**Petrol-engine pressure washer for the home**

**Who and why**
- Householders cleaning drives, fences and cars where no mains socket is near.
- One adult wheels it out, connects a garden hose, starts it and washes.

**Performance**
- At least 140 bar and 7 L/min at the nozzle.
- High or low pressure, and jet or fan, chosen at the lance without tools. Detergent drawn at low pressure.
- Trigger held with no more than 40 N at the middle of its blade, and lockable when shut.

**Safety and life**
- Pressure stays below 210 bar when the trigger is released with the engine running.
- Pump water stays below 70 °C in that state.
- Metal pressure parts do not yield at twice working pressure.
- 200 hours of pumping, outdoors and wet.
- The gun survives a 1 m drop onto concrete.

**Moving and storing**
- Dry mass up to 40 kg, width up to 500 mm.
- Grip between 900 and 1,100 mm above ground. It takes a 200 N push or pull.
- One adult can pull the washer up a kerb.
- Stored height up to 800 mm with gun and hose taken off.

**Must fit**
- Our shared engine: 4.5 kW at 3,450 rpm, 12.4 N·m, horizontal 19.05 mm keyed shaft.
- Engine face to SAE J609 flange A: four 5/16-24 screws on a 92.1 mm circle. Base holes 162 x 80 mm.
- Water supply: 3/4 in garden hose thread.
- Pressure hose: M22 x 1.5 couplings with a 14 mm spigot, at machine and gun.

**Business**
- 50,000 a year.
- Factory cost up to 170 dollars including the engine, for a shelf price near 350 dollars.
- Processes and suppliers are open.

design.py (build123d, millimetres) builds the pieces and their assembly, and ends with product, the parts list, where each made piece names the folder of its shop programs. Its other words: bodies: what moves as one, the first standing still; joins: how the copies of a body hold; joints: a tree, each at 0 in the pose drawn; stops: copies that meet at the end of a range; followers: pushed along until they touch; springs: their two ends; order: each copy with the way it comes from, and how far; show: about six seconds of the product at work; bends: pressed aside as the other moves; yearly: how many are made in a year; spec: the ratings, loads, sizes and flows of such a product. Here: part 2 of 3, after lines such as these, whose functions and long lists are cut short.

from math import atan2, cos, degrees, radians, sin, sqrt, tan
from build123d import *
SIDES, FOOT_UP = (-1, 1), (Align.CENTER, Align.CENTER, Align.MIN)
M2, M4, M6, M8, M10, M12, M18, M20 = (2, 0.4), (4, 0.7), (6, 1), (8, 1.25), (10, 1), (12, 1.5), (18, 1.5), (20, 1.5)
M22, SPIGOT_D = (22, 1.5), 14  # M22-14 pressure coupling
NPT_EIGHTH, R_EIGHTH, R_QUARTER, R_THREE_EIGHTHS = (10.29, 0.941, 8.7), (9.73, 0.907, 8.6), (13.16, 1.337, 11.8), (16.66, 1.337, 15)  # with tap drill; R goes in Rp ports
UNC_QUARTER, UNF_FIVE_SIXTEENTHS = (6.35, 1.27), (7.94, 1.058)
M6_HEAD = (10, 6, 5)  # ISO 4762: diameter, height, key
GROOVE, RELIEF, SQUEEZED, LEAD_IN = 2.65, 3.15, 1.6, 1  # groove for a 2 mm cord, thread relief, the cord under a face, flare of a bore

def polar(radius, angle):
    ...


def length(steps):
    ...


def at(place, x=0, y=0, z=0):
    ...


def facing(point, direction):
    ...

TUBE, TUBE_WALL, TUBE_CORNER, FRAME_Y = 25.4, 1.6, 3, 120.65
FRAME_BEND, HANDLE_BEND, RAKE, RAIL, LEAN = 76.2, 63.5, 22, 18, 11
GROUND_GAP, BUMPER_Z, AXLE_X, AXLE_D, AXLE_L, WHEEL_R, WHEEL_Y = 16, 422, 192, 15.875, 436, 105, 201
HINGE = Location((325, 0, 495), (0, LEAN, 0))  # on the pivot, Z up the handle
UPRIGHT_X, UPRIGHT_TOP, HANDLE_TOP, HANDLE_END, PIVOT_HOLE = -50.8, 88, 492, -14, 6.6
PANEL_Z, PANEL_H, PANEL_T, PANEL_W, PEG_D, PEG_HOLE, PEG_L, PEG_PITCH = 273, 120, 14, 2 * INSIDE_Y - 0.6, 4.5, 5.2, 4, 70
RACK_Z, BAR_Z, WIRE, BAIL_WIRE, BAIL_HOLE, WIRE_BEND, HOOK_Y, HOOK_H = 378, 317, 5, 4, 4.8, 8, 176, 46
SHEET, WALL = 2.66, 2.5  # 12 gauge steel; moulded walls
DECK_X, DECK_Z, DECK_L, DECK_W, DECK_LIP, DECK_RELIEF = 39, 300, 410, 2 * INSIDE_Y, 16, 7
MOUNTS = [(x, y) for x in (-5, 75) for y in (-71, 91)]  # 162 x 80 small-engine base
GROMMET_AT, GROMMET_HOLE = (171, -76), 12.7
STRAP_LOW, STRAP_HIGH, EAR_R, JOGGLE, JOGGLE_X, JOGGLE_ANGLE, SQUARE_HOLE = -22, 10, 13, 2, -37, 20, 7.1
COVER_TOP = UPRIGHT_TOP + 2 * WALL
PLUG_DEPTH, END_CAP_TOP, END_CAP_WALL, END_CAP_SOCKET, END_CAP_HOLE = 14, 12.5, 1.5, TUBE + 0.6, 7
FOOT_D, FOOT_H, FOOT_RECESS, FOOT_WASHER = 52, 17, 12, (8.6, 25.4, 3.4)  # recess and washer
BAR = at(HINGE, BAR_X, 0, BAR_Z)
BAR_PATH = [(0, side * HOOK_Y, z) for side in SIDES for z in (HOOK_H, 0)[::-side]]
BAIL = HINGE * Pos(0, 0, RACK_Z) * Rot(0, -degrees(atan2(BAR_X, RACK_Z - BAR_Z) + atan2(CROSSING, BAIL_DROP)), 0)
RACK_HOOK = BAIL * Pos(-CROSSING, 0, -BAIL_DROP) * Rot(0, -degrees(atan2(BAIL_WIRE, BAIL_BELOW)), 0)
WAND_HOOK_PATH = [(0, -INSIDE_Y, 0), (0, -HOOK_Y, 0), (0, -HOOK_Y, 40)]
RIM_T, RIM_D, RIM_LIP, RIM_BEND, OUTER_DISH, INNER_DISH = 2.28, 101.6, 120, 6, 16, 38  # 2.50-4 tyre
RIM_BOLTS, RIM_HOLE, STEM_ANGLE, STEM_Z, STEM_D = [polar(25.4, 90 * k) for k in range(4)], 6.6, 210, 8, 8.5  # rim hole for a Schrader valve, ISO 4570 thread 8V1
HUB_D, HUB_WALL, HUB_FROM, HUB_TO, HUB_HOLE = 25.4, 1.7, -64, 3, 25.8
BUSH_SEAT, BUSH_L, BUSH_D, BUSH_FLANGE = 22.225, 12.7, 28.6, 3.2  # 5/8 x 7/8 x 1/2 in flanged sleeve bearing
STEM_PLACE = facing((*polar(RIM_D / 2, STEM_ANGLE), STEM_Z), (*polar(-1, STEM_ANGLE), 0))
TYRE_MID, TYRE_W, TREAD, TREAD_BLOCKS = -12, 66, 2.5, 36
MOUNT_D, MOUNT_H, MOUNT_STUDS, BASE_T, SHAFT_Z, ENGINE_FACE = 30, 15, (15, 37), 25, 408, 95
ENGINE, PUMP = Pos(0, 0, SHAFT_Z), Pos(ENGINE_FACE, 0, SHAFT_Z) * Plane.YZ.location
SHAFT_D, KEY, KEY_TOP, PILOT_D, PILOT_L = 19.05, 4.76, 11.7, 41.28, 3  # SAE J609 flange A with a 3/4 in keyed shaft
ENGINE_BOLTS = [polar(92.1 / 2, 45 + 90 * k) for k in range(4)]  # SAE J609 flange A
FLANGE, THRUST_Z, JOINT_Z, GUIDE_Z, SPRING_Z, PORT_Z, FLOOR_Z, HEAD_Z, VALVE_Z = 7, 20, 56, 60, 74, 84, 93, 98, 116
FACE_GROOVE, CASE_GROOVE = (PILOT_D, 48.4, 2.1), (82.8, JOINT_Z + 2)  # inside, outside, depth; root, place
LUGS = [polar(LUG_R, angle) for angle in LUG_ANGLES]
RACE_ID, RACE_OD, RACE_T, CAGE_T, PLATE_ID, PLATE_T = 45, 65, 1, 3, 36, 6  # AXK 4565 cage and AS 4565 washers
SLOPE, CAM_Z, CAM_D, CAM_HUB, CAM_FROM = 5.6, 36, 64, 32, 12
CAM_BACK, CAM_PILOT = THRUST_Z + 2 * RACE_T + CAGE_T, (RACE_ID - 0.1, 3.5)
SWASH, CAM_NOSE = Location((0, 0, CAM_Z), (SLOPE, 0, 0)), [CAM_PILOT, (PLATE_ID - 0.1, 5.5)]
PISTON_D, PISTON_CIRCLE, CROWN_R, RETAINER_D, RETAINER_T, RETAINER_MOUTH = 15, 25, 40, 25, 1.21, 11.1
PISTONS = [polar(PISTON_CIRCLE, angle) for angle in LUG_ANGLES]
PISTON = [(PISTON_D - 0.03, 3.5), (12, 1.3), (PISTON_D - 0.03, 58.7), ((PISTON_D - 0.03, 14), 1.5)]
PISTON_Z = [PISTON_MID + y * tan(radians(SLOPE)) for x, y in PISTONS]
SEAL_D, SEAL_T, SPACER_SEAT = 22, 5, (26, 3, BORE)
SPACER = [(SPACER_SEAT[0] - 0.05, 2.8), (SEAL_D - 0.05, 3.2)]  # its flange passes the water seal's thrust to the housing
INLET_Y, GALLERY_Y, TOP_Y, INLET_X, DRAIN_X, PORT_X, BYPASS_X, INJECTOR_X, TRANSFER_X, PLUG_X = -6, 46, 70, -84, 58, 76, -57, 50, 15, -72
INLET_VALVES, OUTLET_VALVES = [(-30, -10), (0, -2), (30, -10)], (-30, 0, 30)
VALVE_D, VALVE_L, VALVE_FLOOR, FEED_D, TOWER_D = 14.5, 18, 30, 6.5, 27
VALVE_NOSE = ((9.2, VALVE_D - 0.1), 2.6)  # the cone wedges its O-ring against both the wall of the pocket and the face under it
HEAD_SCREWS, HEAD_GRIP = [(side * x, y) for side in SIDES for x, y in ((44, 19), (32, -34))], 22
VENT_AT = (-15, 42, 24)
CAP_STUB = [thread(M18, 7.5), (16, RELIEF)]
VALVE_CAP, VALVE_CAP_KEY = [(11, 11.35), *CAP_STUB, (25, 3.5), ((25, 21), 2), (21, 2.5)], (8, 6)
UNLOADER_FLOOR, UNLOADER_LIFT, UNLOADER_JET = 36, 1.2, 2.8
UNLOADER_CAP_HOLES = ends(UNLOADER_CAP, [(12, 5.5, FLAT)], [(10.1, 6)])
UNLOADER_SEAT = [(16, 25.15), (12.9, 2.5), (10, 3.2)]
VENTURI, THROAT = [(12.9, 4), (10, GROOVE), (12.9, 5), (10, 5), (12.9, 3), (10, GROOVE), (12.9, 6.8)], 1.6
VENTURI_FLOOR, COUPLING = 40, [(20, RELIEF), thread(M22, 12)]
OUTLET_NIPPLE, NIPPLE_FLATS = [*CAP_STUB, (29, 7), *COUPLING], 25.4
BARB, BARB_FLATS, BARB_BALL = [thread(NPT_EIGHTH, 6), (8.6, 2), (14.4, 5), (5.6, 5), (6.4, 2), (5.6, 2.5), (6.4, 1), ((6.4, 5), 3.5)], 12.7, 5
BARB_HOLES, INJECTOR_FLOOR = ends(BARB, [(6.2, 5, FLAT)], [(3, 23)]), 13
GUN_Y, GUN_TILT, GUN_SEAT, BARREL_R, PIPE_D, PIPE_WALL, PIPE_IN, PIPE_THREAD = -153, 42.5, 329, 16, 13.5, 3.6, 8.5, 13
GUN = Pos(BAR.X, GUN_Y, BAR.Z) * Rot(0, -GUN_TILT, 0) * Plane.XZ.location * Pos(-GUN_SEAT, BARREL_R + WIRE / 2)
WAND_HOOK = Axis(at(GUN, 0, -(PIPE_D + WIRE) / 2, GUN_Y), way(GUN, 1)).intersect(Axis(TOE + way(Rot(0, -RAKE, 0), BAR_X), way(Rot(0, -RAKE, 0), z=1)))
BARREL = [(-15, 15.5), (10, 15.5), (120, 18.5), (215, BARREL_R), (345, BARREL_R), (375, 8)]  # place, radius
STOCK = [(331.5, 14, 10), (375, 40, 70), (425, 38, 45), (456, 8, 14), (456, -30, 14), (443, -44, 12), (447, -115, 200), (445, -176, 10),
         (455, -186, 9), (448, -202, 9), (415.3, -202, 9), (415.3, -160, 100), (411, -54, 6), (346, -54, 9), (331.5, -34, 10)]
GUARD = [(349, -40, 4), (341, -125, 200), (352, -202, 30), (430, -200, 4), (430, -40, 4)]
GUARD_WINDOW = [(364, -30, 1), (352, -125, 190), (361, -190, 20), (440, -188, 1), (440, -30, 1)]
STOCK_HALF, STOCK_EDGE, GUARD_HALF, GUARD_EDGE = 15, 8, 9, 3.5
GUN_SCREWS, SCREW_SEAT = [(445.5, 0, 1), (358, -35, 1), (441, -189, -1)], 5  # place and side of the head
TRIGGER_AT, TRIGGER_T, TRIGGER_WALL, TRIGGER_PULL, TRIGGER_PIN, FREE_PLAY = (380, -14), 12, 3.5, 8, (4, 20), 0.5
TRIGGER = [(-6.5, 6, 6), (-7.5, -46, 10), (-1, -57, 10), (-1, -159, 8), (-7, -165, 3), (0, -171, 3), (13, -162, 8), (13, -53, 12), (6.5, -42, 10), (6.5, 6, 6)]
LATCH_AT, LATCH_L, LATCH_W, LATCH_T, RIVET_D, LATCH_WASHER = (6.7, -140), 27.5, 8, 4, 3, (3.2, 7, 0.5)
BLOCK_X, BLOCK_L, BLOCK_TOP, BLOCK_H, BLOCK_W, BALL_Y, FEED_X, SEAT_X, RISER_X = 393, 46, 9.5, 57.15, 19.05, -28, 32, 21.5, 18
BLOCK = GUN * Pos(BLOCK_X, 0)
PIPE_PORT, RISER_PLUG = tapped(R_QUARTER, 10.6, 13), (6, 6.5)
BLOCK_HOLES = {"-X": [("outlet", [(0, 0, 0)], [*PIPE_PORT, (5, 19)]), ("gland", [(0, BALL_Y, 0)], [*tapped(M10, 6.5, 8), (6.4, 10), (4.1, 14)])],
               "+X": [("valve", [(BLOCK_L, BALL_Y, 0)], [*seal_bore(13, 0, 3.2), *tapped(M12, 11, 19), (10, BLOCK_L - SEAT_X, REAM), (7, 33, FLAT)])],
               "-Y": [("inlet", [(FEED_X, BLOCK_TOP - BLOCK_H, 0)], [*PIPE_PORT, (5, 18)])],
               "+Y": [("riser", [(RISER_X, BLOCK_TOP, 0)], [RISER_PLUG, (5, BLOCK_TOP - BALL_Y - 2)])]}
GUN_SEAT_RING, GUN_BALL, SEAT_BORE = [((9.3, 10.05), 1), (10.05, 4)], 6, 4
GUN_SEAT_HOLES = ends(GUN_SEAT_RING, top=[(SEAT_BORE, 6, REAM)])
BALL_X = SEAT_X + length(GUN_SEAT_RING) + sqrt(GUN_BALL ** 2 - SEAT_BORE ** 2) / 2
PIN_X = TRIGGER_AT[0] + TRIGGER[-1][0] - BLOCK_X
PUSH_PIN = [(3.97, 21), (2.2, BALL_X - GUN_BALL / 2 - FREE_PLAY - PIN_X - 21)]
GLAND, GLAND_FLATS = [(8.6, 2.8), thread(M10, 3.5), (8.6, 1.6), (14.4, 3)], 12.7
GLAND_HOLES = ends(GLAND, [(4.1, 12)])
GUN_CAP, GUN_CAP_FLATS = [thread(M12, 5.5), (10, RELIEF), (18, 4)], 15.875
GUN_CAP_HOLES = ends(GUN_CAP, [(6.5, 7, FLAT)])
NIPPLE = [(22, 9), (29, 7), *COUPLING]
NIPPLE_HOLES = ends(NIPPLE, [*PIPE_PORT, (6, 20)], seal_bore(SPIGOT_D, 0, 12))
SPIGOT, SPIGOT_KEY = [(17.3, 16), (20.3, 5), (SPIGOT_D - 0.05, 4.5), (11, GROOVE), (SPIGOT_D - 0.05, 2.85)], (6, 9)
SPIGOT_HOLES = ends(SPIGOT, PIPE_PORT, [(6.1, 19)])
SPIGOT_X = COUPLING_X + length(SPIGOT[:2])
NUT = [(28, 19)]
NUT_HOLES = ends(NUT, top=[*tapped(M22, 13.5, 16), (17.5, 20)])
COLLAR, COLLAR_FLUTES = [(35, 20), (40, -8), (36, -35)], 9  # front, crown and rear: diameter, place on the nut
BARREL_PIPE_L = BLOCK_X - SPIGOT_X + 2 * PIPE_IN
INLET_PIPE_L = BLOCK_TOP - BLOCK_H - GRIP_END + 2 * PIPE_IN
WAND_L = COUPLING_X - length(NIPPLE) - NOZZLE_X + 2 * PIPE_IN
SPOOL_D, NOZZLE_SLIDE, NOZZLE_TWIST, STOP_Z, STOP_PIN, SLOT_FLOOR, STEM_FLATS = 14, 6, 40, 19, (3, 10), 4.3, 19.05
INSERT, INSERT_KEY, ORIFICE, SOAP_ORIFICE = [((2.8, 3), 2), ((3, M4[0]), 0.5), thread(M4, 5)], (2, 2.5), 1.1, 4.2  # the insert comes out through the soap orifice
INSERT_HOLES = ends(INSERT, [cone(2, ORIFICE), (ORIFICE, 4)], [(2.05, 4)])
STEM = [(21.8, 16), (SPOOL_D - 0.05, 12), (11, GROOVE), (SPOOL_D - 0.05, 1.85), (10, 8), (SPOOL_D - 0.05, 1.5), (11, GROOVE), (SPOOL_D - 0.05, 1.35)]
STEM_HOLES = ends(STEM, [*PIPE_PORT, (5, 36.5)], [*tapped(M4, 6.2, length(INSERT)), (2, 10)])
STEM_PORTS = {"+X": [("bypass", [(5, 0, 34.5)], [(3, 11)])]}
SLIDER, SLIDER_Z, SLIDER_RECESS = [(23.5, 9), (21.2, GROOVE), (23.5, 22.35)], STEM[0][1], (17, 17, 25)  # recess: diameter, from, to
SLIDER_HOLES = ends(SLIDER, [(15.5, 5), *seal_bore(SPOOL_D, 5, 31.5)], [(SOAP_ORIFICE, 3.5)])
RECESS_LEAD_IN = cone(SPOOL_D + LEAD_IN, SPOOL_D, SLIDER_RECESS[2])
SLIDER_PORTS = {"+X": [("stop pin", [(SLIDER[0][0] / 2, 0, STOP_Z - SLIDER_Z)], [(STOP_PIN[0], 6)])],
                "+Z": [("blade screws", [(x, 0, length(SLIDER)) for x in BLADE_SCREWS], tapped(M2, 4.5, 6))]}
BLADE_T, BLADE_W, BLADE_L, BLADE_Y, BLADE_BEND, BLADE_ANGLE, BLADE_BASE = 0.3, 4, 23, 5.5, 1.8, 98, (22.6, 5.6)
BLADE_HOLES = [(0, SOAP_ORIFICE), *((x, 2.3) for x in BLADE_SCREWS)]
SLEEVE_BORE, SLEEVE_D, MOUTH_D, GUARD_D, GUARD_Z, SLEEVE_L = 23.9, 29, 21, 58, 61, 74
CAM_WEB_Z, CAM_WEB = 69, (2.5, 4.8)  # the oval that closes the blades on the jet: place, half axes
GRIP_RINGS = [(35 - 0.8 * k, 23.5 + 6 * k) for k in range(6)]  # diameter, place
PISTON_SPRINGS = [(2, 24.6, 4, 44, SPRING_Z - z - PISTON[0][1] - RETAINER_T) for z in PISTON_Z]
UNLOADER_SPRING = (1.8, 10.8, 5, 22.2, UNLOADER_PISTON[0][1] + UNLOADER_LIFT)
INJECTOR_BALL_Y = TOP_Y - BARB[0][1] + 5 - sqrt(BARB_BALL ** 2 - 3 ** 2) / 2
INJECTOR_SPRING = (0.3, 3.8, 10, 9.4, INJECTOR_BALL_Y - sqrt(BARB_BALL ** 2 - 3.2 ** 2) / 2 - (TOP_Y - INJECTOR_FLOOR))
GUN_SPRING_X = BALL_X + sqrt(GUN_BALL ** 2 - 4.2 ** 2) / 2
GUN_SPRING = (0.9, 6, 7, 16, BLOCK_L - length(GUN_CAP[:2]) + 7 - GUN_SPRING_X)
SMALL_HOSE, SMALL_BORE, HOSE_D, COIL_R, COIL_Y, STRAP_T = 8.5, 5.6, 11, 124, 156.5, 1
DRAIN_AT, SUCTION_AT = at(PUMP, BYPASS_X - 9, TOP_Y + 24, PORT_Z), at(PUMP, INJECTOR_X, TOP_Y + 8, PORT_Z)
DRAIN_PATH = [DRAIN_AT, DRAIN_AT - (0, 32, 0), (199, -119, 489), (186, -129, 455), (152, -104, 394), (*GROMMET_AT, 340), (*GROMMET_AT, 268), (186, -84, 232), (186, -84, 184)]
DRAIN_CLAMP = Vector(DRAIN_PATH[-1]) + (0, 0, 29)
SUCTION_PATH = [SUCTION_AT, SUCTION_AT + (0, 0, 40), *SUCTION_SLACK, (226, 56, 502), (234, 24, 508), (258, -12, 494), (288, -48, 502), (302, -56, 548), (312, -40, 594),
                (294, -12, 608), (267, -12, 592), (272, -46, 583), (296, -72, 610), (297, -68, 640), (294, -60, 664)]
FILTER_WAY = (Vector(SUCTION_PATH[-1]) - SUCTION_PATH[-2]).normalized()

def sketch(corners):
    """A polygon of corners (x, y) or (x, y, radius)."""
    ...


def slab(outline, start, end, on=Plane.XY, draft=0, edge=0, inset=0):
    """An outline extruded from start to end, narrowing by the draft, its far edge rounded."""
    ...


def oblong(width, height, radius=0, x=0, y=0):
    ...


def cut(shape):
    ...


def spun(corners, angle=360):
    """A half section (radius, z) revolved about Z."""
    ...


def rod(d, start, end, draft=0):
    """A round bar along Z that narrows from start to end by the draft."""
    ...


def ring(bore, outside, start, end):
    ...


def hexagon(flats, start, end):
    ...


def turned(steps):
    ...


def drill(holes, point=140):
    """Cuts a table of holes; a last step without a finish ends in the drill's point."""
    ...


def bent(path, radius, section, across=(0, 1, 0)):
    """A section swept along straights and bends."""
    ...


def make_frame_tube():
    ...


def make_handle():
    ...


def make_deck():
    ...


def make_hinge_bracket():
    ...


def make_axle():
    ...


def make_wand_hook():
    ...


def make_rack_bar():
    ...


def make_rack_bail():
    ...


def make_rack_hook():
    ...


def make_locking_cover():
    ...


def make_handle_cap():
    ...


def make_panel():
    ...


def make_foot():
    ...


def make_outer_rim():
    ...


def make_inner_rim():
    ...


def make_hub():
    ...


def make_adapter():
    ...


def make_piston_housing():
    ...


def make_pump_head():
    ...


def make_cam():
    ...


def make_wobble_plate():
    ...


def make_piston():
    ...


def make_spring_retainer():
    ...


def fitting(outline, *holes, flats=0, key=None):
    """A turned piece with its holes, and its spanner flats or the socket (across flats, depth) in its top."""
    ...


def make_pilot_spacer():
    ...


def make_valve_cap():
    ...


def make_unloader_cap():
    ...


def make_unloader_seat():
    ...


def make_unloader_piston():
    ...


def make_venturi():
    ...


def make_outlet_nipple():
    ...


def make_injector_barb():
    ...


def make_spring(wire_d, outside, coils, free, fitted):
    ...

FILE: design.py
# ---- Gun and wand
def shell_body(inset):
    """Half the gun's outside, or the room in it."""
    rows = [(r - inset, x + inset * (k == 0)) for k, (x, r) in enumerate(BARREL)]
    with BuildPart() as p:
        add(Rot(0, 90, 0) * spun([(0, rows[0][1]), *rows, (0, rows[-1][1])]))
        split(bisect_by=Plane.XY)
        add(slab(STOCK, 0, STOCK_HALF - inset, draft=1.5, edge=STOCK_EDGE - inset, inset=inset))
        guard = slab(GUARD, 0, GUARD_HALF - inset, draft=1.5, inset=inset) - slab(GUARD_WINDOW, 0, GUARD_HALF, draft=-1.5, inset=-inset)
        add(guard.fillet(GUARD_EDGE - inset, [e for e in guard.edges().group_by(Axis.Z)[-1] if e.center().Y < -60 and e.center().X < 420]))
        with BuildPart(mode=Mode.ADD):  # the oval swell on the cheek
            for z, grow in ((STOCK_HALF - 4, 5), (STOCK_HALF + 2.5, 0)):
                with BuildSketch(Plane((392, 0, z - inset))):
                    Ellipse(38 + grow - inset, 19 + grow - inset, rotation=-10)
            loft()
    return p.part


def shell_recesses(side):
    """Wells for the screw heads."""
    return [Pos(x, y) * rod(7.6, 20, SCREW_SEAT, 1) for x, y, head in GUN_SCREWS if head == side]


def shell(side):
    pipe_x, ceiling = BLOCK_X + FEED_X, STOCK_HALF - WALL
    with BuildPart() as inside:
        add([slab(oblong(1.2, 40, 0, x), 0, 20, draft=-0.6) for x in (10, 110, 210, 310)])
        add([slab(oblong(50, 1.2, 0, pipe_x + 5, y), 0, 20, draft=-0.6) for y in (-70, -150)])
        add([Pos(x, y) * rod(11 if head == side else 7, 0, 20, -0.6) for x, y, head in GUN_SCREWS])
        add(Pos(*TRIGGER_AT) * rod(8, TRIGGER_T / 2 + 0.3, 20, -0.6))
    with BuildPart() as p:
        add(shell_body(0))
        cut(shell_body(WALL) - inside.part)
        cut(shell_recesses(side))
        cut([Pos(x, y) * (rod(3.9, 0, SCREW_SEAT, 0.6) if head == side else rod(2.9, 0, ceiling - 0.5, 0.6)) for x, y, head in GUN_SCREWS])
        cut(Pos(*TRIGGER_AT) * (rod(TRIGGER_PIN[0], 0, TRIGGER_PIN[1] / 2 + 0.2) + rod(3.2, 0, STOCK_HALF, 0.6)))
        cut(Rot(0, 90, 0) * rod(PIPE_D + 0.1, -30, BLOCK_X))
        cut(facing((pipe_x, -50, 0), "-Y") * rod(PIPE_D + 0.1, 0, 160))
        cut(slab(oblong(24, 12, 0, TRIGGER_AT[0] + 4.5, -54), 0, TRIGGER_T / 2 + 0.5, draft=1))
        if side < 0:
            mirror(about=Plane.XY, mode=Mode.REPLACE)
    return p.part


def make_near_shell():
    return shell(1)


def make_far_shell():
    return shell(-1)


def make_trigger():
    low, high = -TRIGGER_T / 2, TRIGGER_T / 2
    with BuildPart() as p:
        add(slab(TRIGGER, low, high, draft=0.6, edge=1.5))
        cut(slab(TRIGGER, low, high - TRIGGER_WALL, draft=0.6, inset=TRIGGER_WALL) - rod(10.6, high, low, 0.6))
        cut(slab(oblong(14, LATCH_L + 10, 0, LATCH_AT[0] + 7, LATCH_AT[1] + LATCH_L / 2 + 0.45), low, high - TRIGGER_WALL, draft=3))
        cut(rod(TRIGGER_PIN[0] + 0.2, high, low, -0.55))
        with Locations(LATCH_AT):
            Hole(RIVET_D / 2 + 0.05)
    return p.part


def make_safety_latch():
    with BuildPart() as p:
        add(slab(oblong(LATCH_W, LATCH_L + LATCH_W / 2, 3.9, 0, LATCH_L / 2 - LATCH_W / 4), 0, -LATCH_T, draft=1))
        add(slab(oblong(8, 4, 1.5, 5, LATCH_L - 8), 0, -LATCH_T, draft=1))  # thumb tab
        Hole(RIVET_D / 2 + 0.1)
    return p.part


def make_valve_body():
    with BuildPart() as p:
        with Locations((0, BLOCK_TOP)):
            Box(BLOCK_L, BLOCK_H, BLOCK_W, align=(Align.MIN, Align.MAX, Align.CENTER))
        drill(BLOCK_HOLES)
    return p.part


def make_ball_seat():
    return fitting(GUN_SEAT_RING, GUN_SEAT_HOLES)


def make_push_pin():
    return fitting(PUSH_PIN)

def make_gland():
    return fitting(GLAND, GLAND_HOLES, flats=GLAND_FLATS)

def make_gun_cap():
    return fitting(GUN_CAP, GUN_CAP_HOLES, flats=GUN_CAP_FLATS)


def make_nipple():
    return fitting(NIPPLE, NIPPLE_HOLES, flats=NIPPLE_FLATS)


def make_spigot():
    return fitting(SPIGOT, SPIGOT_HOLES, key=SPIGOT_KEY)


def make_coupling_nut():
    return fitting(NUT, NUT_HOLES)


def pipe(run):
    """DN8 pipe with R1/4 threads at both ends."""
    with BuildPart() as p:
        add([rod(R_QUARTER[0], 0, run), rod(PIPE_D, PIPE_THREAD, run - PIPE_THREAD)])
        Hole(PIPE_D / 2 - PIPE_WALL)
    return p.part


def make_barrel_pipe():
    return pipe(BARREL_PIPE_L)


def make_inlet_pipe():
    return pipe(INLET_PIPE_L)


def make_wand():
    return pipe(WAND_L)


def collar_body():
    (front_d, front), (crown_d, crown), (rear_d, rear) = COLLAR
    lip, nose = NUT[0][0] / 2 - 1.5, BARREL[0][1] + 0.2
    with BuildPart() as p:
        add(spun([(lip, front), (front_d / 2, front, 1.5), (crown_d / 2, crown), (rear_d / 2, rear, 1), (nose + 0.3, rear), (nose - 0.1, -1.5), (lip, -1.5), (lip - 0.3, 0)]))
        with PolarLocations(crown_d / 2 + 1.8, COLLAR_FLUTES):
            cut(spun([(0, front), (3.3, front), (3, crown), (3.3, rear), (0, rear)]))
    return p.part


def make_collar():
    with BuildPart() as p:
        add(collar_body())
        cut(turned(NUT))
    return p.part


def make_nozzle_stem():
    with BuildPart() as p:
        add(fitting(STEM, STEM_HOLES, STEM_PORTS, flats=STEM_FLATS))
        with BuildSketch(Plane.YZ.offset(SLOT_FLOOR)), Locations((0, STOP_Z + NOZZLE_SLIDE / 2)):
            SlotOverall(NOZZLE_SLIDE + STOP_PIN[0] + 0.1, 3.175, rotation=90)
        extrude(amount=5, mode=Mode.SUBTRACT)
    return p.part


def make_nozzle_slider():
    with BuildPart() as p:
        add(fitting(SLIDER, SLIDER_HOLES, SLIDER_PORTS))
        cut([rod(*SLIDER_RECESS), rod(SPOOL_D + LEAD_IN, SLIDER_RECESS[2], RECESS_LEAD_IN[1] + 1, 30)])
    return p.part


def make_nozzle_insert():
    return fitting(INSERT, INSERT_HOLES, key=INSERT_KEY)


def make_fan_blades():
    tip_y, tip_z = polar(BLADE_L, BLADE_ANGLE)
    path = [(0, side * y, z + BLADE_T / 2) for side in SIDES for y, z in ((BLADE_Y + tip_y, tip_z), (BLADE_Y, 0))[::-side]]
    with BuildPart() as p:
        add(bent(path, BLADE_BEND + BLADE_T / 2, sketch(oblong(BLADE_W, BLADE_T)), (1, 0, 0)))
        Box(*BLADE_BASE, BLADE_T, align=FOOT_UP)
        cut([Pos(x, 0) * rod(d, 0, BLADE_T) for x, d in BLADE_HOLES])
    return p.part


def sleeve_cores():
    """The hollows of the sleeve, by the way they draw."""
    with BuildPart() as cam:
        with BuildSketch(Plane.XY.offset(CAM_WEB_Z)):
            Ellipse(*CAM_WEB)
        extrude(amount=2)
    mouth = spun([(12.9, GUARD_Z + 2), (GUARD_D / 2 - 2.5, SLEEVE_L), (12.6, SLEEVE_L)])
    ribs = [Rot(0, 0, angle) * slab(oblong(GUARD_D, 2), GUARD_Z, SLEEVE_L, draft=1) for angle in (45, 135)]
    return {"-Z": [rod(SLEEVE_BORE, GUARD_Z, 0, -0.5), rod(MOUTH_D, GUARD_Z, CAM_WEB_Z, 1), cam.part],
            "+Z": [rod(MOUTH_D, SLEEVE_L, CAM_WEB_Z + 2, 1), *(mouth - ribs).solids()]}


def make_nozzle_sleeve():
    r = SLEEVE_D / 2
    rings = [point for d, z in GRIP_RINGS for point in ((r, z - 2.2), (d / 2, z - 1.2, 0.8), (d / 2, z + 1.2, 0.8), (r, z + 2.2))]
    window = [tuple(at(Rot(0, 0, angle), x, side * (STOP_PIN[0] / 2 + 0.02)))[:2] for side, angle in ((-1, -NOZZLE_TWIST), (1, 0)) for x in (10, 20)[::-side]]
    with BuildPart() as p:
        add(spun([(0, 0), (r, 0), *rings, (r, GUARD_Z - 1, 3), (GUARD_D / 2, SLEEVE_L - 1.5), (GUARD_D / 2, SLEEVE_L), (0, SLEEVE_L)]))
        cut(sum(sleeve_cores().values(), []))
        cut(slab(window, STOP_Z - 1.6, STOP_Z + 1.6))
    return p.part


# ---- The engine, a bought unit: X along the crankshaft, Z up from it
BLOWER_FRONT, BLOWER_REAR, BLOWER_R, RECOIL_FRONT, RECOIL_R = -105, -27, 103, -161, 75
TANK_SEAT = [(-63, 113), (3, 113), (31, 147), (108, 147)]
TANK, TANK_SEAM, TANK_TOP = [(-108, -63, 9), (81, -63, 9), (81, 20, 9), (-27, 20, 2), (-27, 123, 9), (-108, 123, 9)], 206, 246
FILLER, STARTER = (-69, -24, 241), Location((-138, 90, -24), (-18, 0, 0))
MUFFLER_AT, MUFFLER = (25, 186, 136), (150, 72, 118)


def make_engine_block():
    base = DECK_Z + MOUNT_H - SHAFT_Z
    with BuildPart() as p:
        add(slab(oblong(110, 190, 5, 34, 10), base, base + BASE_T))
        add(slab([(-52, base + 5), (-52, -62), (-60, -34), (-60, -18), (-57, -15), (-57, 70, 40), (76, 70, 10), (76, base + 5)], BLOWER_REAR, 60, Plane.YZ, edge=2))
        add(slab(oblong(66, 66, 14), 60, ENGINE_FACE, Plane.YZ))
        lugs = [facing((ENGINE_FACE, y, z), "-X") for y, z in ENGINE_BOLTS]
        add([lug * rod(18, 0, 18) for lug in lugs])
        add(slab([(30, 60), (76, 20), (135, 95), (135, 160), (45, 160)], -8, 56, Plane.YZ))  # cylinder
        add([slab(oblong(84, 112, 10, 24, 88), z, z + 3) for z in range(100, 160, 9)])
        add(slab(oblong(86, 48, 16, 26, 120), 157, 190, edge=14))
        add(facing((30, 88, 176), "+X") * turned([(8, 16), (11, 8), (9, 5), (12, 10)]))  # spark plug cap
        add(Pos(34, 88) * rod(7, 155, 176))
        add(facing((MUFFLER_AT[0], 130, MUFFLER_AT[2]), "+Y") * rod(28, 0, 28))  # exhaust
        add(facing((35, -85, base + 12), "-Y") * (rod(13, 0, 5) + slab(oblong(8, 8), 5, 14)))  # oil drain
        add(facing((-21, -62, base + 12), "-X") * hexagon(10, 0, 5))
        cut([Pos(x, y) * rod(9, base, base + BASE_T) for x, y in MOUNTS])
        cut([lug * rod(UNF_FIVE_SIXTEENTHS[0], 0, 20) for lug in lugs])
        cut(facing((ENGINE_FACE, 0, 0), "-X") * (rod(PILOT_D, 0, PILOT_L + 1) + rod(25.05, 0, 80) + rod(35.1, 39.95, 50.05)))
    return p.part


def make_crankshaft():
    with BuildPart() as p:
        add([rod(25, -79, 4), rod(35, -50, -40), turned([(SHAFT_D - 0.03, 58)])])
        add(slab(oblong(KEY_TOP - 0.1, KEY, 0, KEY_TOP / 2), CAM_FROM, 46))
    return p.part


def make_blower_housing():
    with BuildPart() as p:
        with BuildSketch(Plane.YZ.offset(BLOWER_FRONT)):
            Circle(BLOWER_R)
            add(sketch([(-88, 50), (-72, 113, 8), *TANK_SEAT[1:], (108, 0)]))
        extrude(amount=BLOWER_REAR - BLOWER_FRONT)
        fillet(p.faces().sort_by(Axis.X)[0].edges(), 4)
    return p.part


def make_recoil_cover():
    deep, front = BLOWER_FRONT - RECOIL_FRONT, Plane((BLOWER_FRONT, 0, 0), (0, 1, 0), (-1, 0, 0))
    with BuildPart() as drum:
        add(spun([(0, 0), (95, 0), (95, 3), (RECOIL_R, 5, 2), (RECOIL_R, deep, 5), (33, deep), (32, deep + 1.5), (0, deep + 1.5)]))
        with PolarLocations(0, 32):
            cut(slab([(39, -1.7), (68, -3.4), (68, 3.4), (39, 1.7)], deep - 6, deep))
        cut([Rot(0, 0, 9 * k) * slab(oblong(6.5, 24, 0, 0, 21), RECOIL_R - 6, RECOIL_R + 1, Plane.YZ) for k in range(40) if k % 10 != 5])
        with PolarLocations(86, 4, 45):
            add(ring(4, 11, 2, 7))
    with BuildPart() as p:
        add(front * drum.part)
        add(STARTER * turned([(13, 22)]))  # rope guide
        add(STARTER * slab([(7, 1), (-30, 1), (-30, -28), (-14, -28)], -8, 8, Plane.YZ))
    return p.part


def make_starter_grip():
    with BuildPart() as p:
        add(slab([(-8, 22), (8, 22), (10, 36, 6), (32, 36, 3), (30, 52, 5), (0, 60, 60), (-30, 52, 5), (-32, 36, 3), (-10, 36, 6)], -9, 9, Plane.XZ))
        fillet(p.faces().filter_by(Axis.Y).edges(), 2)
    return p.part


def make_fuel_tank():
    with BuildPart() as p:
        add(slab(TANK, TANK_SEAM, 100, draft=1.5) & slab([(-70, 113), *TANK_SEAT[1:], (123, TANK_SEAM), (-70, TANK_SEAM)], -120, 90, Plane.YZ))
        add(slab(TANK, TANK_SEAM, TANK_TOP, edge=7) - slab(oblong(154, 154, 14, *TANK[0][:2]), TANK_SEAM, TANK_TOP))
        add(slab(oblong(78, 78, 8, FILLER[0] + 4, FILLER[1] + 4), TANK_SEAM, FILLER[2], edge=6))
        add(slab(TANK, TANK_SEAM - 7, TANK_SEAM, inset=-5))
    return p.part


def make_fuel_cap():
    with BuildPart() as p:
        add(spun([(0, 0), (24, 0), (24, 14, 25), (19.5, 28, 2), (0, 28)]))
        with PolarLocations(0, 8):
            add(slab([(15, 0), (25.5, 0), (25.5, 14, 25), (21, 27), (15, 27)], -2.5, 2.5, Plane.XZ))
    return p.part


def make_air_cleaner():
    plate = Plane((-113, 128, 46), (1, -1, 0), (-1, -1, 0.18)).location * Rot(0, 0, 7)
    with BuildPart() as p:
        add(slab([(222, -3, 8), (222, 108, 14), (143, 147, 10), (108, 147, 6), (108, 112, 6), (168, 98, 4), (150, -3, 6)], -58, -125, Plane.YZ, edge=5))
        add(slab([(108, 0), (160, 0), (175, 120), (108, 120)], -100, -62, Plane.YZ))  # carburettor
        add(facing((-125, 194, 86), "-X") * (turned([(26, 7)]) + Rot(0, 0, 30) * slab(oblong(25, 5, 1), 6, 14) + rod(9, 6, 15)))
        add(plate * (slab(oblong(23, 86, 1), -14, 0) - slab(oblong(11, 66), -4, 0)) & slab(oblong(100, 200, 0, 158, 50), -140, -60, Plane.YZ))
        add([plate * slab(oblong(12, 13, 3, 0, 17), -5, 12, edge=2), *(plate * Pos(-6, y) * rod(4, -1, 1.2) for y in (-38, 38))])  # throttle
    return p.part


def make_muffler():
    with BuildPart() as p:
        Box(*(size - 16 for size in MUFFLER))
        fillet(p.edges(), 16)
        add(Rot(0, 90, 0) * rod(14, 1 - MUFFLER[0] / 2, MUFFLER[0] / 2 - 1))  # studs for the guard
    return p.part


def make_muffler_guard():
    long, wide, high = MUFFLER
    section = [(-wide / 2, -high / 2, 9), (wide / 2, -high / 2, 9), (wide / 2, high / 2, 9), (-wide / 2, high / 2, 24)]
    with BuildPart() as p:
        add([slab(section, 0, side * long / 2, Plane.YZ, edge=8) for side in SIDES])
        cut([slab(section, 0, side * (long / 2 - 1), Plane.YZ, edge=7, inset=1) for side in SIDES])
        rows = [Pos(0, y, high / 2) for y in (20, -2)] + [Pos(0, 24 - wide / 2, high / 2 - 24) * Rot(angle, 0, 0) * Pos(0, 0, 24) for angle in (28, 78)]
        rows += [Pos(0, side * wide / 2, z) * Rot(90, 0, 0) for side in SIDES for z in (18, -2, -22, -42)]
        cut([row * slab(oblong(38, 13, 4, side * 44), -5, 5) for row in rows for side in SIDES])
        cut([slab(oblong(24, 11, 3, y, z), side * (long / 2 - 6), side * long, Plane.YZ) for side in SIDES for y in (-14, 16) for z in range(-44, 50 + y, 18)])
        cut(facing((0, -wide / 2, 0), "+Y") * rod(34, -2, 3))
    return p.part


# ---- Other bought parts
def make_tyre():
    r, half, bead = WHEEL_R - TREAD, TYRE_W / 2, RIM_D / 2
    rows = [[(r - 1, z - 4.4), (WHEEL_R, z - 4.4), (WHEEL_R, z + 4.4), (r - 1, z + 4.4)] for z in (-19, -9.5, 0, 9.5, 19)]
    shoulders = [[(r - 3, side * 24.2), (WHEEL_R, side * 24.2), (r, side * (half - 2)), (r - 7, side * (half + 0.5)), (r - 9, side * (half - 2))] for side in SIDES]
    with BuildPart() as p:
        add(spun([(bead, -INNER_DISH, 5), (RIM_LIP / 2 + 1, -INNER_DISH), (68, TYRE_MID - half, 8), (r, TYRE_MID - half, 10), (r, TYRE_MID + half, 10),
                  (66, TYRE_MID + half, 6), (RIM_LIP / 2 + 1, OUTER_DISH), (bead, OUTER_DISH, 5)]))
        add(ring(178, 182, TYRE_MID - half - 0.8, TYRE_MID + half + 0.8))
        add(STEM_PLACE * Pos(0, 0, -2) * turned([(STEM_D - 0.8, 11), (STEM_D - 0.2, 8)]))  # air valve
        blocks = [Rot(0, 0, (k % 2 - 0.56) * 180 / TREAD_BLOCKS) * spun(row, 200 / TREAD_BLOCKS) for k, row in enumerate([shoulders[0], *rows, shoulders[1]])]
        with Locations((0, 0, TYRE_MID)), PolarLocations(0, TREAD_BLOCKS):
            add(blocks)
    return p.part


def make_bush():
    with BuildPart() as p:
        add([rod(BUSH_D, 0, BUSH_FLANGE), Pos(0, 0, BUSH_FLANGE - BUSH_L) * turned([(BUSH_SEAT + 0.07, BUSH_L)])])
        Hole(AXLE_D / 2 + 0.035)
    return p.part


def make_ring(bore, outside, thick):
    with BuildPart() as p:
        add(ring(bore, outside, 0, thick))
    return p.part


def make_o_ring(bore, cord):
    with BuildPart() as p:
        Torus((bore + cord) / 2, cord / 2)
    return p.part


def make_ball(d):
    with BuildPart() as p:
        Sphere(d / 2)
    return p.part


def make_screw(d, run, head_d, head_h, key=0):
    """A socket screw, or without a key a pan-head screw with a cross recess."""
    with BuildPart() as p:
        add([rod(d, -run, 0), spun([(0, 0), (head_d / 2, 0), (head_d / 2, head_h, 0.6 if key else head_h / 2), (0, head_h)])])
        cut(hexagon(key, head_h * 0.45, head_h) if key else [Rot(0, 0, a) * slab(oblong(d, d / 4), head_h / 2, head_h) for a in (0, 90)])
    return p.part


def make_plug(d, run, key):
    with BuildPart() as p:
        add(rod(d, -run, 0))
        cut(hexagon(key, -0.4 * run, 0))
    return p.part


def make_expander_plug(d, run):
    with BuildPart() as p:
        add(rod(d + 0.08, 0, run))
        cut(rod(d - 1.4, 0, 0.5))
    return p.part


def make_spring_pin(d, run):
    with BuildPart() as p:
        add(turned([(d, run)]))
        cut([rod(0.6 * d, 0, run), Rot(0, 0, 45) * slab(oblong(d, 0.3, 0, d / 2), 0, run)])
    return p.part


def make_rivet():
    grip = TRIGGER_WALL + LATCH_T + LATCH_WASHER[2]
    with BuildPart() as p:
        add(rod(RIVET_D, -grip, 0))
        add([end * spun([(0, 0), (2.65, 0), (1.6, 1.7, 2.4), (0, 1.8)]) for end in (Location(), facing((0, 0, -grip), "-Z"))])
    return p.part


def make_hose_clamp():
    with BuildPart() as p:
        add([ring(SMALL_HOSE, SMALL_HOSE + 1.6, 0, 4), slab(oblong(4, 3, 0, SMALL_HOSE / 2 + 2.2), 0, 4)])
    return p.part


def make_hex_bolt(d, run, flats, head_h):
    with BuildPart() as p:
        add([rod(d, -run, 0), hexagon(flats, 0, head_h)])
    return p.part


def make_nut(d, flats, high, flange):
    with BuildPart() as p:
        add([hexagon(flats, 0, high), spun([(0, 0), (flange / 2, 0), (flange / 2, 1), (d / 2, 3), (0, 3)])])
        Hole(d / 2)
    return p.part


def make_wheel_nut():
    with BuildPart() as p:
        add([hexagon(10, 0, 5.2), rod(9.4, 5.2, 7, 20)])
        Hole(M6[0] / 2)
    return p.part


def make_carriage_bolt():
    with BuildPart() as p:
        add([rod(UNC_QUARTER[0], -44.45, 0), slab(oblong(6.5, 6.5, 0.6), -SHEET, 0), spun([(0, 0), (7.5, 0), (7.5, 0.6), (4, 3.3, 6), (0, 3.3)])])
    return p.part


def make_push_nut():
    with BuildPart() as p:
        add(spun([(AXLE_D / 2, 0), (13, 0), (13, 1), (9, 1), (9, 11, 2), (0, 11), (0, 10), (AXLE_D / 2, 10)]))
    return p.part


def make_rubber_mount():
    with BuildPart() as p:
        add([turned([(MOUNT_D, MOUNT_H)]), rod(M8[0], -MOUNT_STUDS[0], MOUNT_H + MOUNT_STUDS[1])])
    return p.part


def make_grommet():
    with BuildPart() as p:
        add([Pos(0, 0, z) * turned([(17, 2.5)]) for z in (0, -SHEET - 2.5)] + [rod(GROMMET_HOLE, -SHEET, 0)])
        Hole(SMALL_HOSE / 2)
    return p.part


def make_tube_plug():
    bore = TUBE - 2 * TUBE_WALL
    with BuildPart() as p:
        add([slab(oblong(TUBE, TUBE, TUBE_CORNER), 0, WALL, draft=2, edge=1), slab(oblong(bore - 4, bore - 4, 1.5), 0, -PLUG_DEPTH)])
        add([slab(oblong(bore + 0.08, bore + 0.08, 2), -z, 1 - z) for z in range(PLUG_DEPTH, 2, -4)])  # fins as the tube bends them
        cut(slab(oblong(bore - 7, bore - 7, 1), -PLUG_DEPTH, 0))
    return p.part


def make_hook_cap():
    with BuildPart() as p:
        add(spun([(WIRE / 2, -24), (3.2, -24), (3.2, 1, 1.5), (0, 1), (0, 0), (WIRE / 2, 0)]))
    return p.part


def make_lip_seal():
    inside, outside = PISTON_D / 2, SEAL_D / 2
    with BuildPart() as p:
        add(spun([(inside + 0.1, 0), (outside, 0), (outside + 0.2, SEAL_T), (outside - 1, SEAL_T), (9.25, 2.5), (inside + 0.9, SEAL_T), (inside - 0.3, SEAL_T)]))
    return p.part


def make_check_valve():
    with BuildPart() as p:
        add(Pos(0, 0, 0.1) * turned([VALVE_NOSE, (VALVE_D - 0.1, 4.8), (10, VALVE_L - VALVE_NOSE[1] - 4.9)]))
        cut([rod(FEED_D, 0, VALVE_L - 1.5), *(Rot(0, 0, a) * slab(oblong(20, 4.4), 9, VALVE_L - 1.5) for a in (0, 90))])
    return p.part


def make_thermal_valve():
    with BuildPart() as p:
        add([rod(R_QUARTER[0], -8, 3), hexagon(19, 3, 17), rod(13, 17, 30)])
        add(facing((0, 0, 24), "-X") * turned([(SMALL_BORE, 22)]))
    return p.part

def make_vent():
    with BuildPart() as p:
        add([rod(NPT_EIGHTH[0], -5.5, 1), hexagon(12.7, 1, 5), rod(7, 5, 8)])
    return p.part

def make_inlet_connector():
    with BuildPart() as p:
        add([rod(R_THREE_EIGHTHS[0], -10, 1), hexagon(27, 1, 7), Pos(0, 0, 7) * turned([(30, 13)])])
        cut([rod(11, -10, 10), rod(26.99, 10, 20)])  # 3/4-11.5 garden hose thread
    return p.part


def small_hose(path):
    """A hose that takes each corner of its path in the widest arc that fits."""
    legs = [Vector(b) - Vector(a) for a, b in zip(path, path[1:])]
    radii = [0.48 * min(a.length, b.length) / tan(radians(a.get_angle(b)) / 2) for a, b in zip(legs, legs[1:])]
    return bent(path, radii, Face(Wire.make_circle(SMALL_HOSE / 2), [Wire.make_circle(SMALL_BORE / 2)]), (1, 0, 0))


def make_drain_hose():
    return small_hose(DRAIN_PATH)


def make_detergent_hose():
    return small_hose(SUCTION_PATH)


def make_detergent_filter():
    with BuildPart() as p:
        add([rod(SMALL_BORE, -8, 0), turned([(17, 22)])])
        cut(rod(3.5, -8, 20))
        with PolarLocations(5, 10):
            cut(slab(oblong(10, 0.8), 3, 19))
    return p.part


def make_pressure_hose():
    lay = HOSE_D - 0.5
    end = [(HOSE_D - 1, 18), *[(13.5 + k / 4, 3) if k % 2 else (11.5, 2.5) for k in range(24)], (16, 6), (25, 34)]  # guard and M22 nut
    with BuildPart() as p:
        with BuildSketch(), Locations((COIL_R + lay / 2, 0)), GridLocations(lay, lay, 2, 3):
            Circle(HOSE_D / 2)
        revolve(axis=Axis.Y)
        for side, turn in ((-1, -11), (1, -8)):
            add(Rot(0, turn, 0) * facing((side * (COIL_R + lay + 6), lay + 1, 0), "-Z") * (turned(end) - ring(SPIGOT_D, M22[0], length(end) - 12, length(end))))
    return p.part


def make_goggles():
    mask = [(-10, -36, 22), (48, -36, 26), (48, -94, 12), (29, -104, 5), (48, -114, 12), (48, -172, 26), (-10, -172, 22)]
    strap = [(-20, 0, -42), (-WIRE / 2 - STRAP_T / 2, 0, -12), (-WIRE / 2 - STRAP_T / 2, 0, WIRE / 2 + STRAP_T / 2), (WIRE / 2 + STRAP_T, 0, WIRE / 2 + STRAP_T / 2),
             (8, 0, -120), (-20, 0, -168)]
    with BuildPart() as p:
        add(bent(strap, WIRE / 2, sketch(oblong(14, STRAP_T))).moved(Pos(0, 6)))
        add(slab(mask, -10, -44, Plane.YZ, edge=3))
        cut([slab(mask, -10, -40, Plane.YZ, inset=2), slab(mask, -42, -44, Plane.YZ, inset=5)])
    return p.part


# ---- Places
LEGS = [HINGE * Pos(0, side * FRAME_Y) for side in SIDES]
EARS = [leg * Rot(-90 * side, 0, 0) for leg, side in zip(LEGS, SIDES)]
EAR_OUT = TUBE / 2 + JOGGLE + SHEET
FEET = [Pos(0, side * FRAME_Y) for side in SIDES]
FOOT_NUT_Z = GROUND_GAP + TUBE / 2 + FRAME_BEND - sqrt((FRAME_BEND - TUBE / 2) ** 2 - 8.5 ** 2)
WHEELS = [Pos(AXLE_X, side * WHEEL_Y, WHEEL_R) * Rot(-90 * side, 0, 0) for side in SIDES]
OVER = Rot(180, 0, 0)
HOOK = Pos(WAND_HOOK)
GUIDES, SPACER_Z = [PUMP * Pos(x, y) for x, y in PISTONS], HEAD_Z - SPACER_SEAT[1]
CHECK_VALVES = [*(PUMP * Pos(x, y, HEAD_Z) for x, y in INLET_VALVES), *(PUMP * facing((x, VALVE_FLOOR, VALVE_Z), "+Y") for x in OUTLET_VALVES)]
TOWERS = [PUMP * facing((x, TOP_Y, VALVE_Z), "+Y") for x in OUTLET_VALVES]
UNLOADER, OUTLET = (PUMP * facing((side * PORT_X, GALLERY_Y, PORT_Z), (side, 0, 0)) for side in SIDES)
STUB = length(CAP_STUB)
UNLOADER_SPRING_Z = UNLOADER_CAP_HOLES["-Z"][0][2][0][1] - STUB
INJECTOR = PUMP * facing((INJECTOR_X, 0, PORT_Z), "+Y")
VENTURI_PLACE = OUTLET * Pos(0, 0, -VENTURI_FLOOR)
BARREL_AXIS, VALVE_AXIS, FEED_AXIS = GUN * Rot(0, 90, 0), BLOCK * facing((0, BALL_Y, 0), "+X"), BLOCK * facing((FEED_X, 0, 0), "-Y")
NUT_PLACE, TRIGGER_PLACE = BARREL_AXIS * Pos(0, 0, SPIGOT_X - SPIGOT[0][1] + 3) * OVER, GUN * Pos(*TRIGGER_AT)
LATCH = TRIGGER_PLACE * Pos(*LATCH_AT, TRIGGER_T / 2)


def up(z):
    return Pos(0, 0, z)


def groove(outline, step):
    return up(length(outline[:step]) + outline[step][1] / 2)


if __name__ == "__main__":
    bracket, cover, plug, handle_cap, foot = make_hinge_bracket(), make_locking_cover(), make_tube_plug(), make_handle_cap(), make_foot()
    outer_rim, inner_rim, hub, bush, tyre = make_outer_rim(), make_inner_rim(), make_hub(), make_bush(), make_tyre()
    piston, retainer, spacer, valve_cap, nipple = make_piston(), make_spring_retainer(), make_pilot_spacer(), make_valve_cap(), make_nipple()
    race, cage, seal, check_valve = make_ring(RACE_ID, RACE_OD, RACE_T), make_ring(RACE_ID, RACE_OD, CAGE_T), make_lip_seal(), make_check_valve()
    flange_nut, wheel_nut, wheel_bolt = make_nut(8, 13, 9.4, 17.9), make_wheel_nut(), make_hex_bolt(6, 16, 10, 4)
    assembly = Compound(children=[
        Location() * make_frame_tube(),  # Frame tube-1
        Pos(DECK_X, 0, DECK_Z) * make_deck(),  # Deck-1
        *[leg * bracket for leg in LEGS],  # Hinge bracket
        Location((AXLE_X, 0, WHEEL_R), (90, 0, 0)) * make_axle(),  # Axle-1
        HOOK * make_wand_hook(),  # Wand hook-1
        HOOK * Pos(WAND_HOOK_PATH[-1]) * make_hook_cap(),  # Hook cap-1
        *[Pos(BAR + tip) * make_hook_cap() for tip in BAR_PATH[::3]],  # Hook cap
        *[leg * Pos(UPRIGHT_X, 0, UPRIGHT_TOP) * plug for leg in LEGS],  # Tube plug
        *[place * foot for place in FEET],  # Foot
        *[place * up(FOOT_RECESS) * OVER * make_ring(*FOOT_WASHER) for place in FEET],  # Foot washer
        *[place * up(FOOT_RECESS - FOOT_WASHER[2]) * OVER * make_hex_bolt(8, 45, 13, 5.3) for place in FEET],  # Foot screw
        *[place * up(FOOT_NUT_Z) * flange_nut for place in FEET],  # Flange nut
        Pos(*GROMMET_AT, DECK_Z) * make_grommet(),  # Grommet-1
        *[wheel * outer_rim for wheel in WHEELS],  # Outer rim
        *[wheel * OVER * inner_rim for wheel in WHEELS],  # Inner rim
        *[wheel * hub for wheel in WHEELS],  # Hub
        *[wheel * end * bush for wheel in WHEELS for end in (up(HUB_TO), up(HUB_FROM) * OVER)],  # Bush
        *[wheel * tyre for wheel in WHEELS],  # Tyre
        *[wheel * Pos(x, y, RIM_T) * wheel_bolt for wheel in WHEELS for x, y in RIM_BOLTS],  # Wheel bolt
        *[wheel * Pos(x, y, -RIM_T) * OVER * wheel_nut for wheel in WHEELS for x, y in RIM_BOLTS],  # Wheel nut
        *[wheel * up(AXLE_L / 2 - WHEEL_Y - 10) * make_push_nut() for wheel in WHEELS],  # Push nut
        HINGE * make_handle(),  # Handle-1
        *[leg * Pos(UPRIGHT_X / 2, 0, COVER_TOP) * cover for leg in LEGS],  # Locking cover
        *[leg * handle_cap for leg in LEGS],  # Handle cap
        *[ear * up(EAR_OUT) * make_carriage_bolt() for ear in EARS],  # Hinge bolt
        *[ear * OVER * up(EAR_OUT) * make_nut(UNC_QUARTER[0], 11.1, 7.5, 15) for ear in EARS],  # Hinge nut
        HINGE * up(PANEL_Z) * Plane.YZ.location * Rot(0, 180, 0) * make_panel(),  # Panel-1
        BAIL * make_rack_bail(),  # Rack bail-1
        Pos(BAR) * make_rack_bar(),  # Rack bar-1
        RACK_HOOK * make_rack_hook(),  # Rack hook-1
        *[Pos(x, y, DECK_Z) * make_rubber_mount() for x, y in MOUNTS],  # Rubber mount
        *[Pos(x, y, DECK_Z - SHEET) * OVER * flange_nut for x, y in MOUNTS],  # Flange nut
        *[Pos(x, y, DECK_Z + MOUNT_H + BASE_T) * flange_nut for x, y in MOUNTS],  # Flange nut
        ENGINE * make_engine_block(),  # Engine block-1
        ENGINE * make_blower_housing(),  # Blower housing-1
        ENGINE * make_recoil_cover(),  # Recoil cover-1
        ENGINE * STARTER * make_starter_grip(),  # Starter grip-1
        ENGINE * make_fuel_tank(),  # Fuel tank-1
        ENGINE * Pos(FILLER) * make_fuel_cap(),  # Fuel cap-1
        ENGINE * make_air_cleaner(),  # Air cleaner-1
        ENGINE * Pos(MUFFLER_AT) * make_muffler(),  # Muffler-1
        ENGINE * Pos(MUFFLER_AT) * make_muffler_guard(),  # Muffler guard-1
        PUMP * make_crankshaft(),  # Crankshaft-1
        PUMP * make_adapter(),  # Adapter-1
        PUMP * up(FACE_GROOVE[2] / 2) * make_o_ring(PILOT_D, 2.62),  # Engine O-ring-1
        PUMP * up(CASE_GROOVE[1] + GROOVE / 2) * make_o_ring(82, 2),  # Case O-ring-1
        PUMP * facing(VENT_AT, "+Y") * make_vent(),  # Vent-1
        *[PUMP * Pos(x, y, FLANGE) * make_ring(8.4, 13, 1.2) for x, y in ENGINE_BOLTS],  # Lock washer
        *[PUMP * Pos(x, y, FLANGE + 1.2) * make_screw(UNF_FIVE_SIXTEENTHS[0], 25.4, 11.9, 7.9, 6.35) for x, y in ENGINE_BOLTS],  # Engine screw
        *[PUMP * place * race for place in (up(THRUST_Z), up(CAM_BACK - RACE_T), SWASH)],  # Bearing washer
        *[PUMP * place * up(RACE_T) * cage for place in (up(THRUST_Z), SWASH)],  # Needle cage
        PUMP * make_cam(),  # Cam-1
        PUMP * SWASH * up(RACE_T + CAGE_T) * make_wobble_plate(),  # Wobble plate-1
        PUMP * make_piston_housing(),  # Piston housing-1
        *[PUMP * Pos(x, y, JOINT_Z - FLANGE) * OVER * make_screw(M6[0], 25, *M6_HEAD) for x, y in LUGS],  # Case screw
        *[guide * up(z) * piston for guide, z in zip(GUIDES, PISTON_Z)],  # Piston
        *[guide * up(z + PISTON[0][1]) * retainer for guide, z in zip(GUIDES, PISTON_Z)],  # Spring retainer
        *[guide * up(SPRING_Z) * OVER * make_spring(*PISTON_SPRINGS[0]) for guide in GUIDES[:2]],  # Upper piston spring
        GUIDES[2] * up(SPRING_Z) * OVER * make_spring(*PISTON_SPRINGS[2]),  # Lower piston spring-1
        *[guide * up(SPACER_Z) * OVER * seal for guide in GUIDES],  # Oil seal
        *[guide * up(SPACER_Z) * spacer for guide in GUIDES],  # Pilot spacer
        *[guide * up(SPACER_Z + length(SPACER)) * seal for guide in GUIDES],  # Water seal
        PUMP * make_pump_head(),  # Pump head-1
        *[PUMP * Pos(x, y, HEAD_Z + HEAD_GRIP) * make_screw(M6[0], 35, *M6_HEAD) for x, y in HEAD_SCREWS],  # Head screw
        *[place * check_valve for place in CHECK_VALVES],  # Check valve
        *[place * up(SQUEEZED / 2) * make_o_ring(11, 2) for place in CHECK_VALVES],  # Check valve O-ring
        *[tower * up(-length(VALVE_CAP[:3])) * valve_cap for tower in TOWERS],  # Valve cap
        *[port * up(-RELIEF / 2) * make_o_ring(16, 2) for port in (*TOWERS, OUTLET)],  # Cap O-ring
        PUMP * Pos(TRANSFER_X, GALLERY_Y, HEAD_Z + SQUEEZED / 2) * make_o_ring(6, 2),  # Transfer O-ring-1
        PUMP * facing((PLUG_X, GALLERY_Y, VALVE_Z), "-X") * make_plug(R_EIGHTH[0], 8, 5),  # Gallery plug-1
        PUMP * facing((DRAIN_X, INLET_Y, PORT_Z), "+X") * make_plug(R_THREE_EIGHTHS[0], 9.5, 7.94),  # Drain plug-1
        UNLOADER * up(-STUB) * make_unloader_cap(),  # Unloader cap-1
        UNLOADER * up(-RELIEF / 2) * make_o_ring(18, 2),  # Unloader O-ring-1
        UNLOADER * up(UNLOADER_SEAT[0][1] - UNLOADER_FLOOR) * OVER * make_unloader_seat(),  # Unloader seat-1
        UNLOADER * up(UNLOADER_SEAT[0][1] - UNLOADER_FLOOR) * OVER * groove(UNLOADER_SEAT, 2) * make_o_ring(10, 2),  # Valve O-ring-1
        UNLOADER * up(UNLOADER_SPRING_Z - UNLOADER_LIFT) * OVER * make_unloader_piston(),  # Unloader piston-1
        UNLOADER * up(UNLOADER_SPRING_Z) * OVER * make_spring(*UNLOADER_SPRING),  # Unloader spring-1
        VENTURI_PLACE * make_venturi(),  # Venturi-1
        *[VENTURI_PLACE * groove(VENTURI, step) * make_o_ring(10, 2) for step in (1, 5)],  # Valve O-ring
        OUTLET * up(-STUB) * make_outlet_nipple(),  # Outlet nipple-1
        INJECTOR * up(TOP_Y - BARB[0][1]) * make_injector_barb(),  # Injector barb-1
        INJECTOR * up(INJECTOR_BALL_Y) * make_ball(BARB_BALL),  # Injector ball-1
        INJECTOR * up(TOP_Y - INJECTOR_FLOOR) * make_spring(*INJECTOR_SPRING),  # Injector spring-1
        PUMP * Pos(BYPASS_X, TOP_Y, PORT_Z) * Rot(-90, 0, 0) * make_thermal_valve(),  # Thermal valve-1
        PUMP * facing((INLET_X, INLET_Y, PORT_Z), "-X") * make_inlet_connector(),  # Inlet connector-1
        Location() * make_drain_hose(),  # Drain hose-1
        Location() * make_detergent_hose(),  # Detergent hose-1
        facing(SUCTION_PATH[-1], FILTER_WAY) * make_detergent_filter(),  # Detergent filter-1
        *[facing(*end) * up(3) * make_hose_clamp() for end in ((DRAIN_AT, "-Y"), (DRAIN_CLAMP, "-Z"), (SUCTION_AT, "+Z"))],  # Hose clamp
        GUN * make_near_shell(),  # Near shell-1
        GUN * make_far_shell(),  # Far shell-1

        *[GUN * facing((x, y, side * SCREW_SEAT), (0, 0, side)) * make_screw(3.5, 16, 6.6, 2.9) for x, y, side in GUN_SCREWS],  # Shell screw
        TRIGGER_PLACE * make_trigger(),  # Trigger-1
        TRIGGER_PLACE * up(-TRIGGER_PIN[1] / 2) * turned([TRIGGER_PIN]),  # Trigger pin-1
        LATCH * up(-TRIGGER_WALL) * make_safety_latch(),  # Safety latch-1
        LATCH * up(-TRIGGER_WALL - LATCH_T) * OVER * make_ring(*LATCH_WASHER),  # Latch washer-1
        LATCH * make_rivet(),  # Latch rivet-1
        BLOCK * make_valve_body(),  # Valve body-1
        BLOCK * facing((RISER_X, BLOCK_TOP, 0), "-Y") * make_expander_plug(*RISER_PLUG),  # Riser plug-1
        VALVE_AXIS * up(SEAT_X) * make_ball_seat(),  # Ball seat-1
        VALVE_AXIS * up(BALL_X) * make_ball(GUN_BALL),  # Gun ball-1
        VALVE_AXIS * up(GUN_SPRING_X) * make_spring(*GUN_SPRING),  # Gun spring-1
        VALVE_AXIS * up(PIN_X) * make_push_pin(),  # Push pin-1
        VALVE_AXIS * up(length(GLAND[:3])) * OVER * make_gland(),  # Gland-1
        VALVE_AXIS * up(9) * make_o_ring(4, 1.5),  # Pin O-ring-1
